A rental firm that hires out mini excavators of 1 to 3 t wants a rotating sorting grapple to go with them. Its customers lift kerbs, pavers, roots and rubble, and want loose earth to fall out on the way. A different driver uses it every week. Few of them grease it, many pry with it, and some jam stones between jaw and frame. The yard must be able to renew the wearing edges with hand tools and no welding, and to change a leaking cylinder without taking the jaws off. A burst hose must not drop the load. It works outdoors all year, in mud and frost.

It hangs from a CW05 quick coupler: two 20 mm hook plates, 180 mm apart inside, with a hook seat of 21 mm radius. The excavators have two double-acting circuits with ISO 7241-A half-inch couplings: plugs for the jaws, sockets for rotation. There is no electric supply. The valves close when the levers are released, and their port reliefs open at 250 bar.

| Need | Target or limit |
|---|---|
| Payload | 500 kg |
| Force between the jaw edges as they meet | 6 kN at 250 bar |
| Sideways push at the jaw tips | 5 kN, any direction |
| Opening between the edges | at least 650 mm |
| Width of the jaws, for service trenches | at most 400 mm |
| Closing time on 15 L/min | at most 1.5 s |
| Rotation | endless, 35 rpm on 12 L/min |
| Turning torque | 630 N m at 200 bar |
| Height from hooks to jaw tips, at any opening | at most 1,000 mm |
| Mass with its hook plate | at most 110 kg |
| Yearly volume | 300 |
| Works cost | at most €2,300 |

## Design

**What the loads ask for**

Lifting is the easy case. If one jaw carries all 500 kg at its edge, the moment at the hinge is 4.9 kN × 0.146 m = 0.7 kN m shut, and 4.9 × 0.233 = 1.1 kN m open. Two other cases set the sizes. One is the 5 kN push at the tips, which reaches the rotation bearings through more than half a metre. The other is a stone that blocks one jaw while the driver keeps closing.

**One cylinder for two jaws**

I could give each jaw its own cylinder on the frame. That needs a second barrel, rod, gland and set of hoses, and the jaws would still need something to keep them in step. Instead one cylinder floats between levers above the two hinges and pushes them apart. A crossed link runs from the left upper lever to a lower lever on the right, so the jaws move together. The cost limit favours this.

The hinges stand 292 apart and the cylinder eyes 70 above them. As the blades meet, the lever has swung about 60° and its effective height is down to 47 mm. The blade edges then lie about 346 below the hinge line.

- Bore 40 at 250 bar gives 31 kN, and 31 × 47 / 346 = 4.2 kN at the blades. Too little.
- Bore 63 takes 1.7 s for the 136 mm stroke on 15 L/min. Too slow.
- Bore 50 gives 49 kN, 6.6 kN at the blades and 1.1 s.

I take 50, with a 30 rod. A pilot-operated check valve sits on the barrel itself, so no hose lies between it and the oil that holds the load.

With a wedged stone, the link carries 49 kN × 70 / 49, just over 70 kN. Its 22 × 20 shank sees about 160 MPa. The same case puts about 70 kN on the front right hinge bearing. Straight into a 6 mm side plate, a 30 mm bush would press at about 390 MPa, so each bearing gets a welded boss of 45.

All pivot pins are 25, in quenched and tempered 42CrMo4. Frame and cylinder run on bronze bushes. The link has only 20 mm of width for its load, so it gets case-hardened steel bushes.

**Turning, with oil through the middle**

A slewing ring with a geared motor would turn the load too. It also needs a motor beside the ring, where it gets hit, and a separate swivel for the jaw oil. I prefer a vane motor round the shaft, with a bearing below it and another above. From flange to hook plate this takes 210 mm, which helps the height limit.

The cam bore has radii of 51 and 58 and is 52 high. With two lobes, that is 2π × (5.8² − 5.1²) × 5.2 = 249 cm³ a turn. At 200 bar and 80 % efficiency it gives 630 N m. On 10.5 L/min, less 1.5 of leakage, it turns at about 36 rpm. Eight vanes stand 45° apart and each dwell spans 52°, so every dwell always has a vane sealing on it. An even count balances the oil's side forces on the shaft.

For the side push, the worst position is a jaw hanging straight down, with its tip 625 below the shaft's shoulder. That is 3.1 kN m, or about 155 MPa at 60 mm diameter with the oil passages taken out. At the spline's run-out it is about 160. A shaft bolted to its flange would put a joint in this path, so shaft and flange are one sand casting in 42CrMo4. The taper roller bearings stand back to back with their lines of pressure 127 apart, and take about 30 and 25 kN. They run in grease, outside the oil.

Two inner ports in the head feed the jaws, through two galleries and two passages down the shaft. Two outer ports feed the motor. The two jaw hoses leave the flange and turn with the frame, so they never twist. The four lead hoses stay with the hook plate. The jaw leads end in sockets and the rotation leads in plugs, so the two circuits can't be crossed.

**Thin where it wears, thick where it twists**

Each shell is a 4 mm rolled skin between 5 mm cheeks, with two 3 mm ribs, all in 450 HB wear steel. The mass limit rules out getting the same life from thicker mild plate. Nineteen slots of 55 × 20 let earth through. The cheeks are hollowed on a radius of 105, which leaves room for a kerb or trunk lying across the jaws.

The levers put their torque into a 60 × 8 cross tube, which carries it to the ribs. Beyond the ribs it carries little of that torque, so it is bored out to a 4 mm wall.

The blades are 344 wide, 7 beyond the cheeks on each side, and fit the trench. Each is held by three M16 plough bolts with square necks, so one spanner changes it. The belly plate is 5 mm wear steel, because that is where stones jam.

At 300 a year, laser-cut plate, turned rounds and welding jigs need little tooling, and the cost limit leaves no room for more. The flanged shaft is the only casting that needs a pattern. Stator ring, rotor and vanes are hardened and ground, since the motor seals by its clearances. Bearings, seals, check valve, hoses, couplings, signs and fasteners are bought.

Square laser-cut edges would cut whoever couples the hoses or changes a blade. Before welding, the plates of the hook plate, the shell cheeks and the blade seats are therefore rounded to 1 mm where a hand reaches them. The thinner skins and ribs get 0.5. So do the lugs, the frame's plates with their windows, and the blades except at the cutting edge, because greasing and changing a cylinder or a blade bring hands there too. None of the 0.5 is drawn. This costs one more work step.

**Building and mending it**

The motor is built upward from its bottom cover: ring, rotor, vanes, head, then ten tie screws. The shaft stands on its flange with the dirt seal and lower bearing cone already on it, and the closed motor is lowered over it. A lock nut sets both bearings.

In first assembly, cylinder and link are pinned before the shells are hung, because with open jaws the cylinder's pins, one of which also holds the link, lie behind the side plates. With the jaws shut, the cylinder pins stand 200 from the centre, past the plates' ends at 184. The yard can then knock out the spring pins and change the cylinder with the shells in place. Two bolted covers give access to valve and hoses. Eight grease nipples serve the pivots.

**Check against the brief**

- Payload: shut, it pushes a jaw open with 0.7 kN m, against 2.0 from the cylinder at 220 bar. Open, it swings a jaw inward with 1.1, against 1.9 from the rod side. The cylinder holds it; hooks, welds and bearings are to be proof-loaded.
- Edge force: 6.6 kN before friction. Pins and seals take part of the tenth in hand, so it is to be tested.
- Side push: not shown yet. The shaft's 155 to 160 MPa leave out the notch at its 1 mm shoulder fillet and repeated loading. Both are to be worked out before release, and the full load path is to be tested. At an open blade, 5 kN × 0.379 m = 1.9 kN m is more than the motor holds, so the excavator's relief lets it turn.
- Opening: 738. Met.
- Jaw width: 344. Met.
- Closing: 1.1 s. Met if the machine delivers 15 L/min at pressure. Some oil ways are only 5 mm, where it runs at 13 m/s; the pressure loss is to be tested.
- Rotation: endless by layout. Speed on 12 L/min is (12 − 1.5) / 0.249 = 42 rpm, met unless leakage passes about 3.3 L/min. Torque only just reaches 630 N m and rests on the assumed 80 %, so torque and leakage are to be tested.
- Height: 817 open, 897 as the tips swing through their lowest point. Met.
- Mass: 82 kg plus about 14 for the hook plate, so 96. Met on estimate; the first one is to be weighed.
- Hose burst: the check valve covers it; to be tested.
- Blades and cylinder changed in the yard: met by layout; the cylinder change is to be tried on the first one.
- Coupler: two 20 mm hook plates, 180 apart inside, seat radius 21. Met.
- Mud, frost and rare greasing: open. The pivots have nipples but no dirt seals, so bush wear between greasings and the cold limit of the seals must be settled first.
- Cost: not costed. One cylinder and laser-cut plate serve it. Release has to wait for a costing at 300 a year against the €2,300.

One weak spot can still hurt someone. The rotator has no brake, so when its axis is tilted, a load held off centre creeps round slowly as oil leaks past the vanes, and can crush the hand that guides a kerb. A sign on each side cover, facing whoever stands at the kerb's end, therefore says that a held load is guided with a rope or pole, never by hand. The manual opens with the same rule. The creep itself stays, so safety here rests on people keeping to that rule. With a different driver every week that isn't enough: the hazard stays open until the rotator gets a brake, which isn't in the model yet.

The other weak spots aren't settled either. The rotor has 0.04 mm of end play and needs clean oil, which dusty couplings put at risk, so the rotation leads need filters. Small stones can escape at the hollowed cheeks; the rental firm has yet to be asked whether it can live with that. The 2 mm side covers will dent and need thicker plate.

design.py (build123d, millimetres) builds the pieces and their assembly, and ends with product, the parts list, where each made piece names the folder of its shop programs. Its other words: bodies: what moves as one, the first standing still; joins: how the copies of a body hold; joints: a tree, each at 0 in the pose drawn; stops: copies that meet at the end of a range; loops: pins that close a linkage; followers: pushed along until they touch; springs: their two ends; cables: drawn only; order: each copy with the way it comes from, and how far; show: about six seconds of the product at work; stands: false if it is held, hung or bolted down; mounted: what a wall, door or bench holds; part_of: the larger machine; digs: goes into the ground; in_place: wound, tied or threaded where it sits; carries: the load of its use; yearly: how many are made in a year; spec: the ratings, loads, sizes and flows of such a product; drives: what moves each axis; tools: tool points with their payload. Part 1 of 3:

FILE: design.py
"""Rotating sorting grapple for mini excavators of 1 to 3 t: CW05 hook plate, vane rotator, plate frame, one cylinder, two slotted shells."""

from math import acos, atan2, cos, degrees, dist, hypot, pi, radians, sin, tan

from build123d import *
from build123d.topology import SkipClean


def polar(r, angle, about=(0, 0)):
    return about[0] + r * cos(radians(angle)), about[1] + r * sin(radians(angle))


def pattern(pcd, count, start=0):
    return [polar(pcd / 2, start + 360 * k / count) for k in range(count)]


def corners(length, width):
    return [(sx * length / 2, sy * width / 2) for sx, sy in ((-1, -1), (1, -1), (1, 1), (-1, 1))]


# ---------------------------------------------------------------- skeleton
HINGE_X, HINGE_Z = 146, 298
TOP_EYE = (-14, 70)  # cylinder pin, from the hinge, outward and up
LOW_EYE = (6, -56)  # link pin of the right shell
EYE_X, EYE_Z = HINGE_X + TOP_EYE[0], HINGE_Z + TOP_EYE[1]
STROKE = 135.9  # until the blades meet
PIN_BORE, PIN_D = 25, 24.92
BUSH_SEAT, BUSH_D, BUSH_BORE, BUSH_L = 30, 30.06, 25.05, 17  # the bore closes to 25 when the bush is pressed in
BREAK, LEAD_IN = 1, 0.5  # chamfers on shaft ends and in bores
TWIST, CARBIDE = 118, 140  # points of the drills
WELD_PLAY = 0.4  # of a round piece in its laser-cut hole
EDGE_R = 1  # of laser-cut plates where a hand reaches them; skins, ribs, lugs, frame plates and blades (but for the cutting edge) get 0.5, which is left off
# threads: major diameter, pitch, core hole
M4, M6, M8, M12, M16 = (4, 0.7, 3.3), (6, 1, 5), (8, 1.25, 6.8), (12, 1.75, 10.2), (16, 2, 14)
M8_FINE, M10_FINE, M12_FINE, M14_FINE = (8, 1, 7), (10, 1, 9), (12, 1.5, 10.5), (14, 1.5, 12.5)
G38, G12 = (16.66, 1.337, 15.25), (20.96, 1.814, 19)

# ---------------------------------------------------------------- shells, from their hinge: x outward, y up, z along the hinge
SHELL_W, CHEEK_T, SKIN_T = 330, 5, 4  # plate thicknesses
SKIN_W = SHELL_W - 2 * CHEEK_T
BACK, BACK_R, CHEEK_R = (113, -42), 102, 110  # centre of the rolled back; inside of the skin; rim of the cheek
SKIN_X = BACK[0] + BACK_R
SKIN_ANGLE = 117.8
NOSE_R, NOSE_ANGLE = 36, 125
NOSE = polar(CHEEK_R - NOSE_R, NOSE_ANGLE, BACK)
THROAT_R, THROAT_ANGLE = 105, -98
THROAT = polar(NOSE_R + THROAT_R, THROAT_ANGLE, NOSE)
TUBE_D, TUBE_WALL = 60, 8  # it brings the levers' torque to the ribs: 160 MPa with one jaw blocked
TUBE_END_WALL, TUBE_END_L, TUBE_END_TAPER = 4, 60, 10  # bored out beyond the ribs
TUBE_HOLE = TUBE_D + WELD_PLAY
TUBE_VENT_D, TUBE_VENT = 4, (-90, TUBE_D / 2, 0)  # in its underside: the cheeks close both its ends
BLADE_W, BLADE_H, BLADE_T, BEVEL, BEVEL_ANGLE = 344, 86, 10, 6, 30
SEAT_Z, SEAT_H, SEAT_T = 28, 104, 8
SKIN_FOOT = SEAT_Z + SEAT_H - HINGE_Z
SKIN_FLAT = BACK[1] - SKIN_FOOT
BOLT_PITCH, BOLT_Z, SPARE_Z, BOLT_HOLE = 132, 45, 110, 17.5
PLOUGH_HEAD, PLOUGH_NECK, PLOUGH_SQUARE, PLOUGH_SINK, PLOUGH_L = 30, 16, 16.6, 8, 45  # M16 plough bolt
CHEEK_HEEL, CHEEK_TOE = (186, -238, 8), -257
CHEEK_HOLES, CHEEK_HOLE_D = [(102, -15), (153, -64), (187, -124), (186, -211)], 10
SLOT_L, SLOT_W, SLOT_STEP = 55, 20, 57
SLOTS = [(53 + 71 * row, SLOT_STEP * column) for row in range(4) for column in (-2, -1, 1, 2)] + [(74 + 86 * row, 0) for row in range(3)]  # up the skin, across it
SKIN_HOLE_D, SKIN_HOLE_Y = 8, 141
SKIN_HOLES = [(up, side * SKIN_HOLE_Y) for up in (30, 160, 290) for side in (-1, 1)] + [(30, 0), (290, 0)]
RIB_T, RIB_Y, RIB_THROAT, RIB_FOOT, RIB_RELIEF = 3, 1.5 * SLOT_STEP, (126, -48, -56), 8, 12
LUG_T, LUG_R, TOP_EYE_R, LOW_EYE_R = 10, 33, 26, 25
OUTER_LUG_Y, INNER_LUG_Y, MIDDLE_LUG_Y = 105, 55, -23
LUG_ROOT, LUG_HEEL = [(*NOSE, 0), (62, 53, 0)], [(64, -16, 0)]
LEVER_COLLAR = [(NOSE[0] - 2, NOSE[1] - 4, 38), (*polar(34, 55, NOSE), 0)]  # the levers reach round the tube, to bring their torque into it
LUG_CROWN, LEVER_CROWN, LEVER_GUSSET = (41, 54, 20), (45, 59, 16), (52, -42, -18)
ROLL_PIN_D, ROLL_PIN_L, ROLL_PIN_REACH = 5, 45, 33  # its hole goes right through the eye, so that it can be punched out
TOP_ROLL_ANGLE, LOW_ROLL_ANGLE = 38, 0
TOP_LOCK, LOW_LOCK = (TOP_EYE, TOP_ROLL_ANGLE), (LOW_EYE, LOW_ROLL_ANGLE)
STOP_L, STOP_H, STOP_T, STOP_PLAY = 26, 10, 6, 0.3

# ---------------------------------------------------------------- frame
DECK_Z = 473
DECK_L, DECK_W, DECK_T, DECK_EAR, DECK_NOTCH = 246, 194, 15, 20, 18
PILOT_D, PILOT_H, DECK_OPENING_R = 124, 3, 24  # the flange's pilot stands in a square opening
FRAME_W, SIDE_T, SIDE_R, SIDE_TOP = 168, 6, 38, (89, DECK_Z - DECK_T - HINGE_Z)
BELLY_L, BELLY_W, BELLY_T, BELLY_NOTCH_X = 260, 182, 5, 22  # of wear steel: the jaws wedge stones against it
BELLY_RIB_L, BELLY_RIB_H, BELLY_RIB_TOE, BELLY_RIB_LAND = 180, 18, 4, 6  # along the notch
CHANNEL_L, CHANNEL_W, CHANNEL_H, CHANNEL_T, CHANNEL_R = DECK_L - 2 * DECK_NOTCH, FRAME_W - 2 * SIDE_T, 39, 5, 10
CHANNEL_WINDOW = (166, 98, 30)
TAP_WAY_W, TAP_WAY_PAST = 24, 5  # openings across the bends, under the flange screws
COVER_Z, COVER_SCREWS, COVER_RIM, COVER_T, COVER_HOLE = 367, (130, 80), 13, 2, 9
SIGN_T = 1  # it lies on the cover, under the same screws
WINDOWS, WINDOW_R = [(106, 92), (142, 52)], 8  # one cross-shaped opening between the weld nuts
WELD_NUT_HOLE, WELD_NUT_H = 10.5, 6.5  # DIN 929, M8
BOSS_D, BOSS_Y, BOSS_L = 45, 60.5, 37
SPACER_D, SPACER_T = 45, 2

# ---------------------------------------------------------------- pins and link
PIN_HEAD_D, PIN_HEAD_T, PIN_FLAT, PIN_RELIEF = 38, 6, 14, 1
PIN_GRIP = 2 * OUTER_LUG_Y + LUG_T + 1.5  # the nut draws its washer against the pin's shoulder, and leaves the lugs free
PIN_THREAD, PIN_THREAD_L, PIN_RUN_OUT, PIN_WASHER_T = 16, 28, 2.4, 6
PIN_END = PIN_GRIP + PIN_THREAD_L
GREASE_D, GREASE_CROSS_D, NIPPLE_THREAD, NIPPLE_DEPTH = M8_FINE[2], 4, M8_FINE[0], 9  # DIN 71412, M8 x 1
PIN_GREASE = [OUTER_LUG_Y + LUG_T / 2 + side * (BOSS_Y + BOSS_L / 2) for side in (-1, 1)]
PIN_GREASE_DEPTHS = PIN_HEAD_T + PIN_GREASE[0] + 3, PIN_END - PIN_GREASE[1] + 3
BASE_PIN_L, ROD_PIN_L, LINK_PIN_L = 2 * INNER_LUG_Y + LUG_T, INNER_LUG_Y - MIDDLE_LUG_Y + LUG_T, INNER_LUG_Y + MIDDLE_LUG_Y + LUG_T
LINK_Y = (MIDDLE_LUG_Y - INNER_LUG_Y) / 2
LINK_FROM, LINK_TO = (-EYE_X, EYE_Z), (HINGE_X + LOW_EYE[0], HINGE_Z + LOW_EYE[1])
LINK_L, LINK_T, LINK_W, LINK_EYE_R, LINK_BLEND = dist(LINK_FROM, LINK_TO), 20, 22, 30, 25
LINK_ANGLE = degrees(atan2(LINK_TO[1] - LINK_FROM[1], LINK_TO[0] - LINK_FROM[0]))
LINK_NIPPLE_ANGLE, LINK_NIPPLE_DEPTH = 50, 7  # toward the shank, where the eye is least stressed
LINK_NIPPLES = [(0, LINK_NIPPLE_ANGLE), (LINK_L, 180 - LINK_NIPPLE_ANGLE)]
LINK_BUSH_D, LINK_GROOVE = 30.05, (LINK_T / 2 - 1.5, 3, 26.5)  # case-hardened steel, with a grease groove
NOTCH_W = LINK_PIN_L + 8  # in the belly plate

# ---------------------------------------------------------------- cylinder, along z from its base eye, x up
CYLINDER_Y = (INNER_LUG_Y + MIDDLE_LUG_Y) / 2
BORE, BARREL_D, ROD_D = 50, 60, 29.95
EYE_D, EYE_L, EYE_FLAT, EYE_NIPPLE_ANGLE = 44, 67, 19, 115
BARREL_FROM, BARREL_L = 28, 208
SEAM_ROOT, SEAM_BARREL, SEAM_CAP = 1, 2, 3.5  # V groove of the girth weld, through the wall and backed by the cap's spigot
PISTON_FROM, PISTON_L, PISTON_D = 31, 30, 49.7
GLAND_IN, GLAND_L = 34, 38
GLAND_FROM = BARREL_FROM + BARREL_L - GLAND_IN  # 5 past the piston when the blades meet
GLAND_THREAD, GLAND_CORE, GLAND_THREAD_L, ROD_THREAD, FINE_PITCH = 55, 53.4, 13, 18, 1.5
GLAND_SEAT, SEAT_LEAD = 52, 3  # thread, seat and bore step down by cones: each seal passes thread and rod port untouched
ROD_L = 2 * EYE_X - EYE_FLAT - PISTON_FROM - 1
ROD_SHOULDER, ROD_SPIGOT_D, ROD_SPIGOT_L, ROD_THREAD_L = PISTON_L - 1, 20, 8, 18
OIL_D, BASE_PORT, ROD_PORT = 6, 38, GLAND_FROM + 3
BAND_T = 1.5
# grooves: from, width, floor diameter
PISTON_BAND, PISTON_SEAL = (10.5, 10, BORE - 2 * BAND_T), (22.5, 5, 40)
GLAND_BAND, GLAND_SEAL, GLAND_WIPER = (3, 10, 30 + 2 * BAND_T), (18, 6, 38), (31, 4, 36)
SEAL_W = 2.65  # for an O-ring of cord 2
GLAND_ORING, ROD_ORING = (10, SEAL_W, 48.7), (23.5, SEAL_W, 16.7)
LOCK_ANGLE, PISTON_LOCK_Z, GLAND_LOCK_Z, PISTON_NECK_D, PISTON_NECK_L = 180, 4.5, BARREL_L - 6, 40, 9
SPANNER_PCD, PISTON_SPANNER_PCD, SPANNER_D, SPANNER_DEPTH = 48, 30, 4, 4
PAD_FROM, PAD_L, PAD_W, PAD_FOOT, PAD_TOP = 32, 50, 62, 22, 50  # it stands clear of the girth weld, and is welded oil-tight all round
PAD_SCREWS, PAD_RETURN = [(PAD_FROM + x, y) for x in (7, 29) for y in (-23, 23)], PAD_FROM + 34
PAD_SCREW_DEPTH, PAD_SEAL_D, BRAZE_PLAY = 12, 12.2, 0.1
PAD_FEED = PAD_FROM + 9  # its O-ring has a wall all round, and the way slants from there to the base port
VALVE_L, VALVE_H, VALVE_PORT_Y, VALVE_SCREW_SINK = 60, 22, 17, 7
PIPE_D, PIPE_WALL, PIPE_X, PIPE_SOCKET = 8, 1, 42, 6  # 8 above the barrel, clear of the fillet welds
PORT_BOSS, PORT_BOSS_L, PORT_BOSS_FOOT = 20, 25, 28
PORT_PLUG_DEPTH = 9  # the pipe is pushed in through the boss after welding, and a plug shuts the bore behind it
PAD_WAY, PAD_PIPE_WAY = PAD_TOP - PIPE_X, PAD_FROM + PAD_L - PAD_RETURN + 3
PIPE_FROM, PIPE_TO = PAD_FROM + PAD_L - PIPE_SOCKET, ROD_PORT - PORT_BOSS_L / 2 + PIPE_SOCKET

# ---------------------------------------------------------------- rotator: a two-lobed vane motor and a two-way swivel on one flanged shaft
ROTATOR_D = 154
FLANGE_SQUARE, LOBE_R, LOBE_H, LOBE_CAST_H, LOBE_HOLE, LOBE_SPOT = 140, 20, 36, 38.5, 17, 70
FLANGE_H, FLANGE_WAIST, WAIST_R, DRAFT = 55, 68, 80, 1.5
FLANGE_PARTING, HUB_R = 30, 43
FLANGE_CROWN = [(0, FLANGE_PARTING, 0), (67.5, FLANGE_PARTING, 0), (67.5, LOBE_CAST_H, 0), (67.4, LOBE_CAST_H + 3, -3), (58, 46, 6), (HUB_R + 2, 53.5, 0), (HUB_R, FLANGE_H, 0), (0, FLANGE_H, 0)]
FLANGE_NOSE = [(-88, 37, -12), (-95, 14, 6), (-96, -11, 6), (-80, -45.5, -5)]
NOSE_TOP, NOSE_TOP_H, NOSE_TOP_DRAFT = [(-40, 26), (-96, 17), (-98, -13), (-75, -38), (-40, -30)], 11, 35
TEST_ANGLE, TEST_AIM, TEST_FACE, TEST_D, TEST_WAY = 222, (0, 46), 113, 13, 110  # test port of the jaw line
TEST_THREAD, TEST_PITCH, TEST_SPOT, TEST_DEPTH = *G12[:2], 30, 15  # G1/2
# cast pockets in the underside, between the oil ways and round a solid hub
POCKETS = [[(23, -42, 9), (23, -51, 9), (38, -56, 9), (56, -38, 9), (148, 0, -91), (56, 38, 9), (38, 56, 9), (23, 51, 9), (23, 42, 9), (0, 0, -34)],
           [(-23, -42, 9), (-38, -22, 9), (-52, -36, 9), (-38, -56, 9), (-23, -51, 9)], [(-74, 9, 9), (-34, 45, 9), (-38, 56, 9), (-52, 38, 9)]]
POCKET_DEPTH, POCKET_DRAFT, CAST_FILLET = 30, 2, 4
FLANGE_PORT_Y, FLANGE_PORT_Z, FLANGE_FEED_D, PORT_SPOT = 66, 24, 7, 27
PORT_D, PORT_PITCH, PORT_DEPTH = *G38[:2], 13.5  # ISO 1179 port, G3/8
COLLAR_D, COLLAR_H = 80, 7
COVER_FROM, COVER_H, RING_H, HEAD_H = DECK_Z + FLANGE_H + COLLAR_H + 1, 41, 52, 73
REGISTER_D, COVER_REGISTER, HEAD_FACE = 132, 3, 16  # cover and head each take the stator ring in a recess, which centres it and holds it round under pressure
COVER_FACE = COVER_H - COVER_REGISTER
RING_Z = COVER_FROM + COVER_FACE
HEAD_Z = RING_Z + RING_H - HEAD_FACE
# Taper roller bearings 32912 and 32008, back to back and greased, outside the oil: bore, outside, width, width of the cup.
LOWER_BEARING, UPPER_BEARING = (60, 85, 17, 14), (40, 68, 19, 14.5)
LOWER_SEAT, UPPER_SEAT, CUP_LEDGE, CAGE_ROOM = 26, 49, 4, 1  # of the cups, in cover and head
CUP_GRIP, CONE_GRIP = 0.04, 0.02  # the cups sit in P7 and the lower cone on m5; the upper cone is a push fit, which the nut sets
DIRT_SEAL = (70, 85, 8)  # radial shaft seal DIN 3760
NUT_THREAD, NUT_D, NUT_H, TAB_WASHER_T, TAB_W, KEYWAY_DEPTH = 40, 58, 9, 1.25, 6, 3  # lock nut KM 8 with tab washer MB 8
SEAT_D = LOWER_BEARING[0] + CONE_GRIP
NECK_D, SWIVEL_D, SEAL_PLAY = 58, 50, 0.25  # the journals that the seals run on
GLIDE_W, GLIDE_DEPTH = 3.2, 3.75  # groove of a rotary glide seal
NECK_SEAL_Z, SWIVEL_PITCH = 32.5, 12
SWIVEL_SEALS = [HEAD_FACE + 4 + SWIVEL_PITCH * k for k in range(3)]
GALLERIES = [z + SWIVEL_PITCH / 2 for z in SWIVEL_SEALS[:2]]
GALLERY_W, GALLERY_D, BAY_D, BAY_REACH = 4, 56, 32, 34  # the way from a port meets its gallery in a bay, behind the seal grooves
# the shaft's stations, from the flange's underside
SHOULDER, SHOULDER_R = COVER_FROM + LOWER_SEAT - LOWER_BEARING[2] - DECK_Z, 1
ROTOR_FROM, SWIVEL_TO = RING_Z - DECK_Z, HEAD_Z + UPPER_SEAT - 0.5 - DECK_Z
NUT_FROM = HEAD_Z + UPPER_SEAT + UPPER_BEARING[2] - DECK_Z
SHAFT_L, KEYWAY_FROM = NUT_FROM + 10, NUT_FROM - 1
SPLINE_MODULE, SPLINE_TEETH, SPLINE_SHIFT, SPLINE_ANGLE, SPLINE_PLAY = 0.8, 65, 0.25, 20, 0.05  # involute; the rotor slides on them
SPLINE_D, RUN_OUT_D, SPLINE_LEAD = SPLINE_MODULE * (SPLINE_TEETH + 2 + 2 * SPLINE_SHIFT), 49.5, 2.5
SPLINE_ROOT = SPLINE_D - 4.5 * SPLINE_MODULE
SPLINE_FROM, SPLINE_TO = ROTOR_FROM + 32, ROTOR_FROM + RING_H - 1
ROTOR_BORE, ROTOR_SEAT_D = 54.5, 54.47  # both ground: the seat keeps the rotor round while the oil squeezes it from two sides
ROTOR_SEAT_FROM, ROTOR_SEAT_TO = ROTOR_FROM + 1.5, ROTOR_FROM + 22
PASSAGE_Y, UPPER_PASSAGE_L, LOWER_PASSAGE_L, PLUG_DEPTH, CROSS_D = 10, 100, 120, 13, 5  # drilled from both ends and plugged
FACE_SEAL_DEPTH, RING_SEAL_D, RING_SEAL_W = 1.55, 122, 2.7  # O-ring 120 x 2
TIES, TIE_PCD, TIE_HOLE, TIE_BORE, TIE_SEAT, TIE_L = 10, 136, 9, 14, 27, 75
RING_D, RING_NOTCH_D, RING_NOTCH_PCD = REGISTER_D - 0.06, 11, 138
CAM_MINOR, CAM_MAJOR, CAM_BLEND, CAM_DWELL = 51, 58, 25, 52  # a dwell is longer than the vanes' pitch, so a vane always seals on each
RING_DOWEL_PCD, RING_DOWEL_D, RING_DOWEL_L, RING_DOWEL_DEPTH, RING_DOWEL_HOLE = 113, 4, 12, 6, 4.2
ROTOR_D, ROTOR_H, HUB_RECESS_D, HUB_RECESS = 101, RING_H - 0.04, 57, 2.5
VANES, VANE_SLOT, VANE_T, VANE_L, SLOT_FLOOR = 8, 8, 7.93, 16.5, 34  # an even count: the oil's side forces cancel
ROOT_HOLE_D, ROOT_HOLE_PITCH = 5, 6  # two drilled holes round the corners of each slot's floor
ROOT_HOLE_AT = SLOT_FLOOR + ROOT_HOLE_D / 2
LIP_R, TIP_GROOVE_D, TIP_GROOVE_DEPTH, VANE_VENT_D = 1.5, 4, 1.5, 3
LIP_Y = VANE_T / 2 - LIP_R
SPRING_AT, SPRING_HOLE, SPRING_POCKET = (10, 26, 42), 5, 13
SPRING_D, SPRING_WIRE, SPRING_COILS, SPRING_FREE = 4.7, 0.5, 19, 28
VANE_ANGLES = [360 / VANES * (k + 0.5) for k in range(VANES)]
VANE_OUT, VANE_IN = (((r - LIP_R) ** 2 - LIP_Y ** 2) ** 0.5 + LIP_R for r in (CAM_MAJOR, CAM_MINOR))  # the tip, on a wide and on a narrow dwell
VANE_AT = [VANE_OUT, VANE_IN, VANE_IN, VANE_OUT] * 2
VANE_ROOT = -VANE_L
PORT_ANGLES, PORT_Z, PORT_FACE, PORT_FLAT_BELOW = (75, 105, 132, 48), 46, 76, 13  # jaws shut, jaws open, turn left, turn right
JAW_WAY_RISE, MOTOR_WAY_D, MOTOR_WAY_R = 4, 8, 51
# A kidney lies along each ramp. Two plugged drillings join it to the opposite one; the two pairs cross at different heights.
KIDNEY, KIDNEY_W, KIDNEY_DEPTH = [polar(55, 26), (38, 38), polar(51, 64)], 6, 3
BRIDGE_ELBOW, BRIDGE_Z, BRIDGE_SINK, BRIDGE_SPOT = (KIDNEY[1][0], -30), (27, 41), 4.5, 15
HEAD_POCKET_D, HEAD_POCKET_DEPTH, HEAD_POCKETS = 30, 22, [polar(56.5, angle) for angle in (180, 240, 300, 360)]

# ---------------------------------------------------------------- hook plate: CW05, 180 between the cheeks
COUPLER_Z = HEAD_Z + HEAD_H
COUPLER_W, COUPLER_L, COUPLER_T = 240, 248, 10
HOOK_GAP, HOOK_T = 180, 20
COUPLER_RIB_H, COUPLER_RIB_T = 52, 6
COUPLER_SCREWS, COUPLER_PCD, COUPLER_HOLE = 6, 124, 13.5
COUPLER_BOLTS, COUPLER_DOWELS = pattern(COUPLER_PCD, COUPLER_SCREWS, 30), pattern(COUPLER_PCD, COUPLER_SCREWS, 60)[:2]
NUT_ROOM_D, NUT_ROOM = 92, 6.5  # in the underside, for the shaft's nut and the bearing's grease
COUPLER_DOWEL_D, COUPLER_DOWEL_L, COUPLER_DOWEL_DEPTH, BASE_DOWEL_DEPTH = 8, 16, 10, 7
HOOK = [(146, 0, 0), (139, 84, 40), (129, 111, 13), (125, 76, -21), (119, 99, -44), (15, 40, 75), (10, 45, 70), (-74, 74, -18), (-116, 87, 20),
        (-154, 92, 4), (-163, 75, 4), (-120, 72, -4), (-119, 46, -7), (-166, 10, 3), (-161, 0, 0)]

# ---------------------------------------------------------------- hoses
HOSE_D, HOSE_BORE, FERRULE_D, FERRULE_L, HOSE_GRIP, HOSE_STRAIGHT = 15, 6.4, 19, 28, 24, 26
ADAPTER_HEX, ADAPTER_T, NIPPLE_L, NUT_L, NUT_GAP = 22, 7, 11, 15, 1
HOSE_END_L = NUT_L + 5 + FERRULE_L
ELBOW_RISE, ELBOW_R, ELBOW_REACH, ELBOW_TUBE = 26, 9, 16, 11
TAIL_L, SOCKET_L, PLUG_L, COUPLING_NOSE = FERRULE_L + 22, 62, 48, 20.5  # ISO 7241-A, 1/2 inch
CAP_GRIP, COLLAR_BORE = 0.3, 23.3


def outline(circles):
    """The face inside a band laid anticlockwise round circles (x, y, r): r < 0 is a hollow, r = 0 a sharp corner."""
    runs = []
    for (x0, y0, r0), (x1, y1, r1) in zip(circles, circles[1:] + circles[:1]):
        lean = (r0 - r1) / hypot(x1 - x0, y1 - y0)
        normal = degrees(atan2(y1 - y0, x1 - x0) - acos(lean if abs(lean) < 1 - 1e-9 else round(lean)))
        runs.append((polar(r0, normal, (x0, y0)), polar(r1, normal, (x1, y1)), normal))
    with BuildSketch() as sketch:
        with BuildLine():
            for (x, y, r), (_, arrive, before), (leave, end, after) in zip(circles, runs[-1:] + runs[:-1], runs):
                if r:
                    ThreePointArc(arrive, polar(r, before + ((after - before) % 360 - 360 * (r < 0)) / 2, (x, y)), leave)
                if dist(leave, end) > 1e-6:
                    Line(leave, end)
        make_face()
    face = sketch.faces()[0]
    return face if face.normal_at().Z > 0 else -face


def section(*runs):
    """The half section of a turned piece, from (radius, z) points."""
    with BuildSketch(Plane.XZ) as sketch:
        Polygon(*[point for run in runs for point in run], align=None)
    return sketch.sketch


def groove(start, width, floor_d, face_d):
    return section([(floor_d / 2, start), (face_d / 2, start), (face_d / 2, start + width), (floor_d / 2, start + width)])


def outside(d, start, end, lead=BREAK):
    return [(d / 2 - lead, start), (d / 2, start + lead), (d / 2, end - lead), (d / 2 - lead, end)]


def inside(d, start, end, lead=LEAD_IN):
    return [(d / 2 + lead, end), (d / 2, end - lead), (d / 2, start + lead), (d / 2 + lead, start)]


def solid(outer):
    return section(outer, [(0, outer[-1][1]), (0, outer[0][1])])


def at(origin, z=(0, 0, 1), x=None):
    return Location(Plane(origin=origin, x_dir=x, z_dir=z))


def radial(angle, r, z, about=(0, 0)):
    """A place on a side wall, its z pointing outward and its x level."""
    return at((*polar(r, angle, about), z), (*polar(1, angle), 0), (*polar(1, angle + 90), 0))


UP = (Align.CENTER, Align.CENTER, Align.MIN)
DOWN = (Align.CENTER, Align.CENTER, Align.MAX)


def drill(d, depth, point=None):
    """A hole from each current location, down its z; point is the angle of its floor."""
    Cylinder(d / 2, depth, align=DOWN, mode=Mode.SUBTRACT)
    if point:
        with Locations((0, 0, -depth)):
            Cone(0, d / 2, d / 2 / tan(radians(point / 2)), align=DOWN, mode=Mode.SUBTRACT)


def tap(thread, depth):
    """A thread (major diameter, pitch, core), with its core hole run on below it."""
    drill(thread[0], depth)
    drill(thread[2], core_depth(thread, depth))


def countersink(d):
    """The lead-in of a hole."""
    Cone(d / 2 - LEAD_IN, d / 2 + LEAD_IN, 2 * LEAD_IN, align=DOWN, mode=Mode.SUBTRACT)


def round_off(part, axis=Axis.Y, chosen=slice(None)):
    """Round the rims of a plate's two faces; chosen picks their edges in order along the axis, and edges tangent to those follow."""
    fillet([edge for face in part.faces().filter_by(Plane.XY) for edge in face.outer_wire().edges().sort_by(axis)[chosen]], EDGE_R)


def core_depth(thread, depth):
    return round(depth + 1.6 * thread[1], 1)


def drilling(mouth, end):
    """The place of a drilling, and its depth."""
    return at(mouth, Vector(mouth) - Vector(end)), dist(mouth, end)


def under(points, z=0):
    """Places on a face that looks down."""
    return [at((x, y, z), (0, 0, -1), (1, 0, 0)) for x, y in points]


# ================================================================ hook plate
def make_coupler_base():
    with BuildPart() as part:
        with BuildSketch():
            RectangleRounded(COUPLER_W, COUPLER_L, 3)
            with Locations(COUPLER_BOLTS):
                Circle(COUPLER_HOLE / 2, mode=Mode.SUBTRACT)
        extrude(amount=COUPLER_T)
        round_off(part)
        with Locations(under(COUPLER_DOWELS)):
            drill(COUPLER_DOWEL_D, BASE_DOWEL_DEPTH)
        with Locations(under([(0, 0)])):
            drill(NUT_ROOM_D, NUT_ROOM)
    return part.part


def make_hook_cheek():
    with BuildPart() as part:
        extrude(outline(HOOK), HOOK_T / 2, both=True)
        round_off(part)
    return part.part


def make_coupler_rib():
    with BuildPart() as part:
        with BuildSketch():
            Rectangle(HOOK_GAP, COUPLER_RIB_H, align=(Align.CENTER, Align.MIN))
        extrude(amount=COUPLER_RIB_T / 2, both=True)
        round_off(part, Axis.Y, slice(-1, None))  # the top alone is free
    return part.part


# ================================================================ rotator
def cup_seat(bearing, mouth, seat, up):
    """From the mouth of a bearing's bore to the room behind its ledge; up is the way in."""
    r, behind = (bearing[1] - CUP_GRIP) / 2, seat + up * CAGE_ROOM
    return [(r + LEAD_IN, mouth), (r, mouth + up * LEAD_IN), (r, seat), (r - CUP_LEDGE, seat), (r - CUP_LEDGE, behind)]


def glide_groove(d, z):
    return z - GLIDE_W / 2, GLIDE_W, d + 2 * GLIDE_DEPTH


def bridge(side, z):
    """The two drillings from one ramp's feed to the opposite one: from the back to the elbow, and from the side through the elbow."""
    (x, y), far = BRIDGE_ELBOW, Vector(-side * KIDNEY[2][0], -KIDNEY[2][1])
    elbow, back = Vector(side * x, y), ((ROTATOR_D / 2) ** 2 - x ** 2) ** 0.5 - BRIDGE_SINK
    along = (elbow - far).normalized()
    nearest = far - along * far.dot(along)
    mouth = nearest + along * (((ROTATOR_D / 2) ** 2 - nearest.length ** 2) ** 0.5 - BRIDGE_SINK)
    return [drilling((elbow.X, back, BRIDGE_Z[0]), (elbow.X, y, z)), drilling((mouth.X, mouth.Y, z), (far.X, far.Y, z))]


HEAD_OUTSIDE = outside(ROTATOR_D, 0, HEAD_H, 1.5)
HEAD_INSIDE = [*cup_seat(UPPER_BEARING, HEAD_H, UPPER_SEAT, -1), *inside(SWIVEL_D + SEAL_PLAY, HEAD_FACE, UPPER_SEAT - CAGE_ROOM), (REGISTER_D / 2, HEAD_FACE), *inside(REGISTER_D, 0, 0)[2:]]
HEAD_GROOVES = [glide_groove(SWIVEL_D, z) for z in SWIVEL_SEALS] + [(z - GALLERY_W / 2, GALLERY_W, GALLERY_D) for z in GALLERIES]
TIE_DEPTH, COUPLER_SCREW_DEPTH = 14, 20.5
TIE_HOLES, RING_DOWELS, PASSAGES = pattern(TIE_PCD, TIES), pattern(RING_DOWEL_PCD, 2, 90), pattern(2 * PASSAGE_Y, 2, 90)
HEAD_PORTS = [radial(angle, PORT_FACE, PORT_Z) for angle in PORT_ANGLES]
BAYS = [(*polar(BAY_REACH - BAY_D / 2, angle), z) for angle, z in zip(PORT_ANGLES, GALLERIES)]
JAW_WAYS = [drilling((*polar(PORT_FACE, angle), PORT_Z + JAW_WAY_RISE), (*polar(BAY_REACH - 3, angle), z - 0.5)) for angle, z in zip(PORT_ANGLES, GALLERIES)]
KIDNEYS = [[(sx * x, sy * y) for x, y in KIDNEY] for sx in (-1, 1) for sy in (-1, 1)]
BRIDGES = [hole for side, z in zip((-1, 1), BRIDGE_Z) for hole in bridge(side, z)]
FEEDS = [((side * KIDNEY[1][0], KIDNEY[1][1]), PORT_Z) for side in (-1, 1)] + [((-side * KIDNEY[2][0], -KIDNEY[2][1]), z) for side, z in zip((-1, 1), BRIDGE_Z)]  # place, height reached


def make_rotator_head():
    with BuildPart() as part:
        revolve(section(HEAD_OUTSIDE, HEAD_INSIDE), Axis.Z)
        for size in HEAD_GROOVES:
            revolve(groove(*size, SWIVEL_D - 1), Axis.Z, mode=Mode.SUBTRACT)
        revolve(groove(HEAD_FACE, FACE_SEAL_DEPTH, RING_SEAL_D - RING_SEAL_W, RING_SEAL_D + RING_SEAL_W), Axis.Z, mode=Mode.SUBTRACT)
        with Locations(HEAD_PORTS):
            with Locations((0, -PORT_FLAT_BELOW)):
                Box(PORT_SPOT, HEAD_H, PORT_SPOT, align=(Align.CENTER, Align.MIN, Align.MIN), mode=Mode.SUBTRACT)
            tap(G38, PORT_DEPTH)
        # the jaws' ports lead down to the swivel
        with Locations(BAYS):
            Cylinder(BAY_D / 2, GALLERY_W, mode=Mode.SUBTRACT)
        for place, depth in JAW_WAYS:
            with Locations(place):
                drill(CROSS_D, depth, TWIST)
        # the motor's ports lead to the four ramps; the plugs of the cross drillings lie sunk in the side
        with Locations(HEAD_PORTS[2:]):
            drill(MOTOR_WAY_D, PORT_FACE - MOTOR_WAY_R, TWIST)
        for place, depth in BRIDGES:
            with Locations(place):
                with Locations((0, 0, 3 * BRIDGE_SINK)):
                    drill(BRIDGE_SPOT, 3 * BRIDGE_SINK, TWIST)
                drill(M12_FINE[0], PLUG_DEPTH)
                drill(M12_FINE[2], depth, TWIST)
        for place, z in FEEDS:
            with Locations(under([place])):
                drill(KIDNEY_W, z)
        with BuildSketch(Plane.XY.offset(HEAD_FACE)):
            for points in KIDNEYS:
                for a, b in zip(points, points[1:]):
                    SlotCenterPoint(((a[0] + b[0]) / 2, (a[1] + b[1]) / 2), b, KIDNEY_W)
        extrude(amount=KIDNEY_DEPTH, dir=(0, 0, 1), mode=Mode.SUBTRACT)
        with Locations(under(TIE_HOLES)):
            drill(TIE_HOLE, HEAD_FACE)
        with Locations(under(TIE_HOLES, HEAD_FACE)):
            tap(M8, TIE_DEPTH)
        with Locations(under(RING_DOWELS, HEAD_FACE)):
            drill(RING_DOWEL_D, RING_DOWEL_DEPTH)
        with Locations((0, 0, HEAD_H)):
            with Locations(HEAD_POCKETS):
                drill(HEAD_POCKET_D, HEAD_POCKET_DEPTH)
            with Locations(COUPLER_BOLTS):
                tap(M12, COUPLER_SCREW_DEPTH)
            with Locations(COUPLER_DOWELS):
                drill(COUPLER_DOWEL_D, COUPLER_DOWEL_DEPTH)
    return part.part


CAM_BLENDS = [polar(CAM_MAJOR - CAM_BLEND, half + side * CAM_DWELL / 2) for half in (0, 180) for side in (-1, 1)]


def cam_bore():
    """Two wide and two narrow dwells, with four straight ramps between them."""
    circles = []
    for before, after in (CAM_BLENDS[:2], CAM_BLENDS[2:]):
        circles += [(*before, CAM_BLEND), (0, 0, CAM_MAJOR), (*after, CAM_BLEND), (0, 0, CAM_MINOR)]
    return outline(circles)


def make_stator_ring():
    with BuildPart() as part:
        revolve(solid(outside(RING_D, 0, RING_H, LEAD_IN)), Axis.Z)
        extrude(cam_bore(), RING_H, mode=Mode.SUBTRACT)
        with Locations((0, 0, RING_H)):
            with Locations(pattern(RING_NOTCH_PCD, TIES)):
                drill(RING_NOTCH_D, RING_H)
            with Locations(RING_DOWELS):
                drill(RING_DOWEL_HOLE, RING_DOWEL_DEPTH + 1)
    return part.part


COVER_OUTSIDE = [(44.5, 0), (45.5, 1), (47, 10), (52, 15), (73, 18), (ROTATOR_D / 2, 21)] + outside(ROTATOR_D, 0, COVER_H)[2:]
COVER_INSIDE = [*inside(REGISTER_D, 0, COVER_H)[:2], (REGISTER_D / 2, COVER_FACE), *inside(NECK_D + SEAL_PLAY, LOWER_SEAT + CAGE_ROOM, COVER_FACE), *reversed(cup_seat(LOWER_BEARING, 0, LOWER_SEAT, 1))]
NECK_GROOVE = glide_groove(NECK_D, NECK_SEAL_Z)


def make_bottom_cover():
    """Its face is the motor's floor, unbroken; the bearing lies below the seal."""
    with BuildPart() as part:
        revolve(section(COVER_OUTSIDE, COVER_INSIDE), Axis.Z)
        revolve(groove(*NECK_GROOVE, NECK_D - 1), Axis.Z, mode=Mode.SUBTRACT)
        revolve(groove(COVER_FACE - FACE_SEAL_DEPTH, FACE_SEAL_DEPTH, RING_SEAL_D - RING_SEAL_W, RING_SEAL_D + RING_SEAL_W), Axis.Z, mode=Mode.SUBTRACT)
        with Locations(under(TIE_HOLES)):
            drill(TIE_HOLE, COVER_H)
            drill(TIE_BORE, TIE_SEAT)
    return part.part


def spline(root_d, tip_d, play):
    """The section of the involute teeth between two diameters, each tooth thicker by play."""
    pitch_r, pressure = SPLINE_MODULE * SPLINE_TEETH / 2, radians(SPLINE_ANGLE)
    thickness = SPLINE_MODULE * (pi / 2 + 2 * SPLINE_SHIFT * tan(pressure)) + play

    def flank(middle, side):
        radii = root_d / 2, (root_d + tip_d) / 4, tip_d / 2
        leans = [acos(min(pitch_r * cos(pressure) / r, 1)) for r in radii]
        return [polar(r, middle + side * degrees(thickness / 2 / pitch_r + tan(pressure) - pressure - tan(lean) + lean)) for r, lean in zip(radii, leans)]

    step = 360 / SPLINE_TEETH
    with BuildSketch() as sketch:
        with BuildLine():
            for k in range(SPLINE_TEETH):
                rise, fall, following = flank(k * step, -1), flank(k * step, 1), flank((k + 1) * step, -1)
                ThreePointArc(*rise)
                RadiusArc(rise[2], fall[2], -tip_d / 2)
                ThreePointArc(*reversed(fall))
                RadiusArc(fall[0], following[0], -root_d / 2)
        make_face()
    return sketch.sketch


HUB = (SPLINE_D - 4 * SPLINE_MODULE, SPLINE_D + 0.3, SPLINE_PLAY)
HUB_FROM, HUB_LEAD = SPLINE_FROM - ROTOR_FROM, 2
ROTOR_OUTSIDE = [(ROTOR_D / 2, 0), (ROTOR_D / 2, ROTOR_H)]
ROTOR_INSIDE = [(HUB[0] / 2 + HUB_LEAD, ROTOR_H), (HUB[0] / 2, ROTOR_H - HUB_LEAD), (HUB[0] / 2, HUB_FROM), (ROTOR_BORE / 2, HUB_FROM - HUB_LEAD), (ROTOR_BORE / 2, HUB_RECESS), (HUB_RECESS_D / 2, 0)]


def make_rotor():
    """It floats between cover and head: a plain bore on the shaft's seat, and a spline above it for the torque."""
    with BuildPart() as part:
        revolve(section(ROTOR_OUTSIDE, ROTOR_INSIDE), Axis.Z)
        extrude(spline(*HUB), ROTOR_H, mode=Mode.SUBTRACT)
        with BuildSketch():
            with PolarLocations(ROOT_HOLE_AT, VANES, VANE_ANGLES[0]):
                Rectangle(VANE_L, VANE_SLOT, align=(Align.MIN, Align.CENTER))
                SlotCenterToCenter(ROOT_HOLE_PITCH, ROOT_HOLE_D, rotation=90)
        extrude(amount=ROTOR_H, mode=Mode.SUBTRACT)
    return part.part


def vane_section(stock=0):
    side = VANE_T / 2 + stock
    return outline([(-LIP_R, LIP_Y, LIP_R + stock), (VANE_ROOT, side, 0), (VANE_ROOT, -side, 0), (-LIP_R, -LIP_Y, LIP_R + stock)])


def make_vane():
    """Two rounded lips, and vents from the groove between them to the root: on a ramp the oil presses alike on tip and root, and the springs alone hold the vane out."""
    with BuildPart() as part:
        extrude(vane_section(), ROTOR_H)
        with Locations((TIP_GROOVE_D / 2 - TIP_GROOVE_DEPTH, 0)):
            Cylinder(TIP_GROOVE_D / 2, ROTOR_H, align=UP, mode=Mode.SUBTRACT)
        with Locations([at((VANE_ROOT, 0, z), (-1, 0, 0)) for z in SPRING_AT]):
            drill(SPRING_HOLE, SPRING_POCKET, CARBIDE)
            drill(VANE_VENT_D, VANE_L)
    return part.part


def spring_length(tip):
    return tip + VANE_ROOT + SPRING_POCKET - SLOT_FLOOR


def make_vane_spring(tip=VANE_OUT):
    with BuildPart() as part:
        revolve(groove(0, spring_length(tip), SPRING_D - 2 * SPRING_WIRE, SPRING_D), Axis.Z)
    return part.part


def make_pressed_vane_spring():
    return make_vane_spring(VANE_IN)


def flange_plan():
    lobes = [(x, y, LOBE_R) for x, y in corners(FLANGE_SQUARE, FLANGE_SQUARE)]
    waists = [(*polar(FLANGE_WAIST + WAIST_R, angle), -WAIST_R) for angle in (-90, 0, 90)]
    return outline([lobes[0], waists[0], lobes[1], waists[1], lobes[2], waists[2], lobes[3], *FLANGE_NOSE])


def flange_pockets(below):
    """From so far below the underside."""
    with BuildPart() as part:
        for circles in POCKETS:
            flare = below * tan(radians(POCKET_DRAFT))
            extrude(Pos(0, 0, -below) * outline([(x, y, r + flare) for x, y, r in circles]), POCKET_DEPTH + below, taper=POCKET_DRAFT)
        fillet(part.edges().group_by(Axis.Z)[-1], CAST_FILLET)
    return part.part


def flange_casting(below=0):
    """Four lobes and a nose round a crowned hub, with so much stock below its underside."""
    with BuildPart() as part:
        parting = Pos(0, 0, FLANGE_PARTING) * flange_plan()
        extrude(parting, LOBE_CAST_H - FLANGE_PARTING, taper=DRAFT)
        extrude(-parting, FLANGE_PARTING + below, taper=DRAFT)
        with BuildSketch(Plane.XY.offset(LOBE_CAST_H)):
            Polygon(*NOSE_TOP, align=None)
        extrude(amount=NOSE_TOP_H, taper=NOSE_TOP_DRAFT)
        fillet(part.faces().filter_by(Plane.XY).sort_by(Axis.Z)[1].inner_wires()[0].edges(), CAST_FILLET)
        revolve(Plane.XZ * outline(FLANGE_CROWN), Axis.Z)
    return part.part


# From the hub up: collar, land of the dirt seal, lower seat, neck journal, rotor seat, the hob's run-out, spline, swivel journal, upper seat, thread. A cone leads each seal on.
COLLAR_TOP = FLANGE_H + COLLAR_H
SHAFT = [(COLLAR_D / 2, FLANGE_H), *outside(COLLAR_D, 0, COLLAR_TOP)[2:], (DIRT_SEAL[0] / 2, COLLAR_TOP), (DIRT_SEAL[0] / 2, SHOULDER - 2), (DIRT_SEAL[0] / 2 - 1, SHOULDER),
         (SEAT_D / 2, SHOULDER), (SEAT_D / 2, SHOULDER + LOWER_BEARING[2] - 1.5), (NECK_D / 2, SHOULDER + LOWER_BEARING[2] + 0.5),
         (NECK_D / 2, ROTOR_FROM - 2.5), (ROTOR_SEAT_D / 2, ROTOR_SEAT_FROM), (ROTOR_SEAT_D / 2, ROTOR_SEAT_TO),
         (RUN_OUT_D / 2, ROTOR_SEAT_TO + 4), (RUN_OUT_D / 2, SPLINE_FROM), (SPLINE_D / 2, SPLINE_FROM + SPLINE_LEAD), (SPLINE_D / 2, SPLINE_TO + 0.5 - SPLINE_LEAD),
         (SWIVEL_D / 2, SPLINE_TO + 0.5), (SWIVEL_D / 2, SWIVEL_TO - 3), (SWIVEL_D / 2 - 1.1, SWIVEL_TO), (NUT_THREAD / 2, SWIVEL_TO), *outside(NUT_THREAD, 0, SHAFT_L)[2:]]
SHAFT_CROSS = [radial(angle, SWIVEL_D / 2, HEAD_Z + z - DECK_Z) for angle, z in zip((-90, 90), GALLERIES)]
NUT_RELIEF = (NUT_FROM - 2, 3, NUT_THREAD - 2.4)
TEST_PORT = radial(TEST_ANGLE, TEST_FACE, FLANGE_PORT_Z, TEST_AIM)

def make_flanged_shaft():
    with BuildPart() as part:
        add(flange_casting())
        revolve(solid(SHAFT), Axis.Z)
        fillet(part.edges().filter_by(GeomType.CIRCLE).filter_by_position(Axis.Z, SHOULDER, SHOULDER).sort_by(SortBy.RADIUS)[0], SHOULDER_R)
        revolve(solid([*outside(PILOT_D, -PILOT_H, 0)[:2], (PILOT_D / 2, 0)]), Axis.Z)
        add(flange_pockets(PILOT_H + 1), mode=Mode.SUBTRACT)
        with Locations([(x, y, FLANGE_H) for x, y in corners(FLANGE_SQUARE, FLANGE_SQUARE)]):
            drill(LOBE_SPOT, FLANGE_H - LOBE_H)
            drill(LOBE_HOLE, FLANGE_H)
        with BuildSketch(Plane.XY.offset(SPLINE_FROM)):
            Circle(NECK_D)
            add(spline(SPLINE_ROOT, SPLINE_D + 0.4, -SPLINE_PLAY), mode=Mode.SUBTRACT)
        extrude(amount=SPLINE_TO - SPLINE_FROM, mode=Mode.SUBTRACT)
        revolve(groove(*NUT_RELIEF, NUT_THREAD), Axis.Z, mode=Mode.SUBTRACT)
        with BuildSketch(Plane.YZ.offset(NUT_THREAD / 2)):
            SlotCenterPoint((0, SHAFT_L), (0, KEYWAY_FROM), TAB_W)
        extrude(amount=-KEYWAY_DEPTH, mode=Mode.SUBTRACT)
        # two oil passages from the swivel to the jaws' ports
        with Locations([(x, y, SHAFT_L) for x, y in PASSAGES]):
            drill(M12_FINE[0], PLUG_DEPTH)
            drill(M12_FINE[2], UPPER_PASSAGE_L)
        with Locations(under(PASSAGES, -PILOT_H)):
            drill(M14_FINE[0], PLUG_DEPTH)
            drill(M14_FINE[2], LOWER_PASSAGE_L, CARBIDE)
        with Locations(SHAFT_CROSS):
            drill(CROSS_D, SWIVEL_D / 2 - PASSAGE_Y)
            Cone(CROSS_D / 2, CROSS_D / 2 + 1, 1, align=DOWN, mode=Mode.SUBTRACT)
        with Locations([radial(angle, FLANGE_PORT_Y, FLANGE_PORT_Z) for angle in (-90, 90)]):
            Cylinder(PORT_SPOT / 2, 10, align=UP, mode=Mode.SUBTRACT)
            tap(G38, PORT_DEPTH)
            drill(FLANGE_FEED_D, FLANGE_PORT_Y - PASSAGE_Y)
        with Locations(TEST_PORT):
            Cylinder(TEST_SPOT / 2, 10, align=UP, mode=Mode.SUBTRACT)
            tap(G12, TEST_DEPTH)
            drill(TEST_D, TEST_WAY, CARBIDE)
    return part.part


# ================================================================ frame
def window():
    with BuildSketch() as sketch:
        for size in WINDOWS:
            Rectangle(*size)
        fillet(sketch.vertices(), WINDOW_R)
    return sketch.sketch


def make_side_plate():
    top_x, top_y = SIDE_TOP
    with BuildPart() as part:
        with BuildSketch():
            add(outline([(-HINGE_X, 0, SIDE_R), (HINGE_X, 0, SIDE_R), (top_x, top_y, 0), (-top_x, top_y, 0)]))
            with Locations(pattern(2 * HINGE_X, 2)):
                Circle((BOSS_D + WELD_PLAY) / 2, mode=Mode.SUBTRACT)
            with Locations((0, COVER_Z - HINGE_Z)):
                add(window(), mode=Mode.SUBTRACT)
                with Locations(corners(*COVER_SCREWS)):
                    Circle(WELD_NUT_HOLE / 2, mode=Mode.SUBTRACT)
        extrude(amount=SIDE_T / 2, both=True)
    return part.part


def make_side_cover(thickness=COVER_T):
    with BuildPart() as part:
        with BuildSketch():
            RectangleRounded(*(size + 2 * COVER_RIM for size in COVER_SCREWS), COVER_RIM - 3)
            with Locations(corners(*COVER_SCREWS)):
                Circle(COVER_HOLE / 2, mode=Mode.SUBTRACT)
        extrude(amount=thickness)
    return part.part


def make_warning_sign():
    """As large as the cover; its engraved words are left off."""
    return make_side_cover(SIGN_T)


def make_top_plate():
    x, y = DECK_L / 2, DECK_W / 2
    end = [(x, -y), (x, DECK_EAR - y), (x - DECK_NOTCH, DECK_EAR + DECK_NOTCH - y)]
    end += [(u, -v) for u, v in reversed(end)]
    with BuildPart() as part:
        with BuildSketch() as plan:
            Polygon(*end, *[(-u, -v) for u, v in end], align=None)
            fillet(plan.vertices(), 4)
            RectangleRounded(PILOT_D + WELD_PLAY, PILOT_D + WELD_PLAY, DECK_OPENING_R, mode=Mode.SUBTRACT)
            with Locations(corners(FLANGE_SQUARE, FLANGE_SQUARE)):
                Circle(M16[0] / 2, mode=Mode.SUBTRACT)
        extrude(amount=DECK_T)
    return part.part


def make_top_channel():
    """Drawn as it is bent: the web on z = 0, the legs up."""
    with BuildPart() as part:
        with BuildSketch(Plane.YZ):
            with Locations((0, CHANNEL_H)):
                RectangleRounded(CHANNEL_W, 2 * CHANNEL_H, CHANNEL_R + CHANNEL_T)
                RectangleRounded(CHANNEL_W - 2 * CHANNEL_T, 2 * (CHANNEL_H - CHANNEL_T), CHANNEL_R, mode=Mode.SUBTRACT)
            Rectangle(2 * CHANNEL_W, 2 * CHANNEL_H, mode=Mode.INTERSECT)
        extrude(amount=CHANNEL_L / 2, both=True)
        with BuildSketch():
            RectangleRounded(*CHANNEL_WINDOW)
        extrude(amount=CHANNEL_T, mode=Mode.SUBTRACT)
        with Locations(corners(FLANGE_SQUARE, CHANNEL_W)):
            reach = CHANNEL_R + CHANNEL_T + TAP_WAY_PAST
            Box(TAP_WAY_W, 2 * reach, 2 * reach, mode=Mode.SUBTRACT)
    return part.part


def make_belly_plate():
    with BuildPart() as part:
        with BuildSketch():
            RectangleRounded(BELLY_L, BELLY_W, 4)
            # way for the link and its levers
            with Locations((BELLY_NOTCH_X, LINK_Y)):
                RectangleRounded(BELLY_L, NOTCH_W, 8, align=(Align.MIN, Align.CENTER), mode=Mode.SUBTRACT)
        extrude(amount=BELLY_T)
    return part.part


def make_belly_rib():
    with BuildPart() as part:
        with BuildSketch():
            Polygon((0, 0), (0, BELLY_RIB_TOE), (-BELLY_RIB_L / 4, BELLY_RIB_H), (-BELLY_RIB_L * 3 / 4, BELLY_RIB_H), (-BELLY_RIB_L, BELLY_RIB_TOE), (-BELLY_RIB_L, 0), align=None)
        extrude(amount=BELLY_T / 2, both=True)
    return part.part


BOSS = outside(BOSS_D, 0, BOSS_L), inside(BUSH_SEAT, 0, BOSS_L)
PIN_BUSH = outside(BUSH_D, 0, BUSH_L, 0.5), inside(BUSH_BORE, 0, BUSH_L)
LINK_BUSH = outside(LINK_BUSH_D, 0, LINK_T, 0.5), inside(BUSH_BORE, 0, LINK_T)


def make_hinge_boss():
    with BuildPart() as part:
        revolve(section(*BOSS), Axis.Z)
    return part.part


def make_pin_bush():
    with BuildPart() as part:
        revolve(section(*PIN_BUSH), Axis.Z)
    return part.part


def make_link_bush():
    with BuildPart() as part:
        revolve(section(*LINK_BUSH), Axis.Z)
        revolve(groove(*LINK_GROOVE, PIN_D), Axis.Z, mode=Mode.SUBTRACT)
        with Locations(radial(0, LINK_BUSH_D / 2, LINK_T / 2)):
            drill(LINK_GROOVE[1], LINK_BUSH_D / 4)
    return part.part


def make_spacer_washer():
    with BuildPart() as part:
        with BuildSketch():
            Circle(SPACER_D / 2)
            Circle((PIN_BORE + WELD_PLAY) / 2, mode=Mode.SUBTRACT)
        extrude(amount=SPACER_T)
    return part.part


# ================================================================ shells
def skin_point(up, out=0):
    """The point that lies so far up the skin's middle layer and so far outside it, and the angle of the normal there."""
    middle = BACK_R + SKIN_T / 2
    if up <= SKIN_FLAT:
        return (BACK[0] + middle + out, SKIN_FOOT + up), 0
    angle = degrees((up - SKIN_FLAT) / middle)
    return polar(middle + out, angle, BACK), angle


def skin_band(start, end, thickness):
    with BuildSketch() as sketch:
        with BuildLine():
            for out in (-thickness / 2, thickness / 2):
                bend = min(max(start, SKIN_FLAT), end)
                if bend > start:
                    Line(skin_point(start, out)[0], skin_point(bend, out)[0])
                if end > bend:
                    ThreePointArc(*(skin_point(up, out)[0] for up in (bend, (bend + end) / 2, end)))
            for up in (start, end):
                Line(skin_point(up, -thickness / 2)[0], skin_point(up, thickness / 2)[0])
        make_face()
    return sketch.sketch


def on_skin(up, across):
    point, angle = skin_point(up)
    return radial(angle, 0, across, point)


SKIN_L = SKIN_FLAT + radians(SKIN_ANGLE) * (BACK_R + SKIN_T / 2)


def make_shell_skin():
    half = (SLOT_L - SLOT_W) / 2
    with BuildPart() as part:
        extrude(skin_band(0, SKIN_L, SKIN_T), SKIN_W / 2, both=True)
        with Locations([on_skin(up + end, across) for up, across in SLOTS for end in (-half, half)]):
            Cylinder(SLOT_W / 2, 3 * SKIN_T, mode=Mode.SUBTRACT)
        extrude([skin_band(up - half, up + half, 2 * SKIN_T).face().moved(Pos(0, 0, across)) for up, across in SLOTS], SLOT_W / 2, both=True, mode=Mode.SUBTRACT)
        with Locations([on_skin(*hole) for hole in SKIN_HOLES]):
            Cylinder(SKIN_HOLE_D / 2, 3 * SKIN_T, mode=Mode.SUBTRACT)
        # the lands that the ribs are welded to are faces of their own
        with SkipClean():
            extrude([skin_band(0, SKIN_L, SKIN_T).face().moved(Pos(0, 0, side * RIB_Y - RIB_T / 2)) for side in (-1, 1)], RIB_T, dir=(0, 0, 1), clean=False)
    return part.part


def make_shell_cheek():
    rim = BACK[0] + CHEEK_R
    with BuildPart() as part:
        with BuildSketch():
            add(outline([(SKIN_X, CHEEK_TOE, 0), (SKIN_X, SKIN_FOOT, 0), (rim, SKIN_FOOT, 0), (*BACK, CHEEK_R), (*NOSE, NOSE_R), (*THROAT, -THROAT_R), CHEEK_HEEL]))
            with Locations(CHEEK_HOLES):
                Circle(CHEEK_HOLE_D / 2, mode=Mode.SUBTRACT)
        extrude(amount=CHEEK_T / 2, both=True)
        round_off(part, Axis.X, slice(-3))  # the two edges on the blade seat stay square
    return part.part


def make_shell_rib():
    with BuildPart() as part:
        with BuildSketch():
            add(outline([(SKIN_X, SKIN_FOOT, 0), (*BACK, BACK_R), (*NOSE, BACK_R - CHEEK_R + NOSE_R), RIB_THROAT, (SKIN_X - RIB_FOOT, SKIN_FOOT, 0)]))
            with Locations(NOSE):
                Circle(TUBE_HOLE / 2, mode=Mode.SUBTRACT)
            with Locations(polar(BACK_R - 3, SKIN_ANGLE - 4, BACK)):
                Circle(RIB_RELIEF, mode=Mode.SUBTRACT)
        extrude(amount=RIB_T / 2, both=True)
    return part.part


TUBE_END = [(TUBE_D / 2 - wall, SKIN_W / 2 - depth) for wall, depth in ((TUBE_END_WALL, 0), (TUBE_END_WALL, TUBE_END_L), (TUBE_WALL, TUBE_END_L + TUBE_END_TAPER))]
TUBE_INSIDE = TUBE_END + [(r, -z) for r, z in reversed(TUBE_END)]


def make_cross_tube():
    with BuildPart() as part:
        revolve(section([(TUBE_D / 2, -SKIN_W / 2), (TUBE_D / 2, SKIN_W / 2)], TUBE_INSIDE), Axis.Z)
        with Locations(radial(*TUBE_VENT)):
            drill(TUBE_VENT_D, 2 * TUBE_WALL)
    return part.part


def bolt_row(height):
    return [(k * BOLT_PITCH, height) for k in (-1, 0, 1)]


def make_blade_seat():
    with BuildPart() as part:
        with BuildSketch():
            Rectangle(BLADE_W, SEAT_H, align=(Align.CENTER, Align.MIN))
            with Locations(bolt_row(BOLT_Z - SEAT_Z) + bolt_row(SPARE_Z - SEAT_Z)):
                Circle(BOLT_HOLE / 2, mode=Mode.SUBTRACT)
        extrude(amount=SEAT_T)
        # both ends and the foot; the top stays square for the skin
        edges = part.edges()
        fillet(edges.group_by(Axis.X)[0] + edges.group_by(Axis.X)[-1] + edges.filter_by(Axis.X).group_by(Axis.Y)[0], EDGE_R)
    return part.part


def blade_blank():
    with BuildSketch() as sketch:
        Rectangle(BLADE_W, BLADE_H, align=(Align.CENTER, Align.MIN))
        with Locations(bolt_row(BOLT_Z)):
            RectangleRounded(PLOUGH_SQUARE, PLOUGH_SQUARE, 1.5, mode=Mode.SUBTRACT)
    return sketch.sketch


def make_blade():
    with BuildPart() as part:
        extrude(blade_blank(), BLADE_T)
        with BuildSketch(Plane.YZ):
            Polygon((0, 0), (BEVEL * tan(radians(BEVEL_ANGLE)), 0), (0, BEVEL), align=None)
        extrude(amount=BLADE_W / 2, both=True, mode=Mode.SUBTRACT)
        with Locations([(x, y, BLADE_T) for x, y in bolt_row(BOLT_Z)]):
            Cone(PLOUGH_HEAD / 2 - PLOUGH_SINK, PLOUGH_HEAD / 2, PLOUGH_SINK, align=DOWN, mode=Mode.SUBTRACT)
    return part.part


def roll_pin_mouths(eye, angle):
    return [radial(angle + half, ROLL_PIN_REACH, 0, eye) for half in (0, 180)]


def lug(top=False, low=False, locked=None):
    """A lug on the cross tube: the hinge, and eyes above or below it; locked is the eye and angle of a spring pin."""
    circles = [(0, 0, LUG_R), (*LOW_EYE, LOW_EYE_R), LEVER_GUSSET] if low else []
    circles += (LEVER_COLLAR if top or low else LUG_HEEL) + LUG_ROOT
    circles += ([LEVER_CROWN, (*TOP_EYE, TOP_EYE_R)] if top else [LUG_CROWN]) + ([] if low else [(0, 0, LUG_R)])
    eyes = [(0, 0)] + [TOP_EYE] * top + [LOW_EYE] * low
    with BuildPart() as part:
        with BuildSketch():
            add(outline(circles))
            with Locations(NOSE):
                Circle(TUBE_HOLE / 2, mode=Mode.SUBTRACT)
            with Locations(eyes):
                Circle(PIN_BORE / 2, mode=Mode.SUBTRACT)
        extrude(amount=LUG_T / 2, both=True)
        with Locations([Pos(x, y, LUG_T / 2) for x, y in eyes] + under(eyes, -LUG_T / 2)):
            countersink(PIN_BORE)
        if locked:
            with Locations(roll_pin_mouths(*locked)):
                drill(ROLL_PIN_D, ROLL_PIN_REACH)
    return part.part


def make_hinge_lug():
    return lug()


def make_lever_lug():
    return lug(top=True)


def make_lock_lug():
    return lug(top=True, locked=TOP_LOCK)


def make_double_lever():
    return lug(top=True, low=True)


def make_link_lug():
    return lug(low=True, locked=LOW_LOCK)


def make_pin_stop():
    with BuildPart() as part:
        with BuildSketch():
            RectangleRounded(STOP_L, STOP_H, 1, align=(Align.CENTER, Align.MAX))
        extrude(amount=STOP_T)
    return part.part
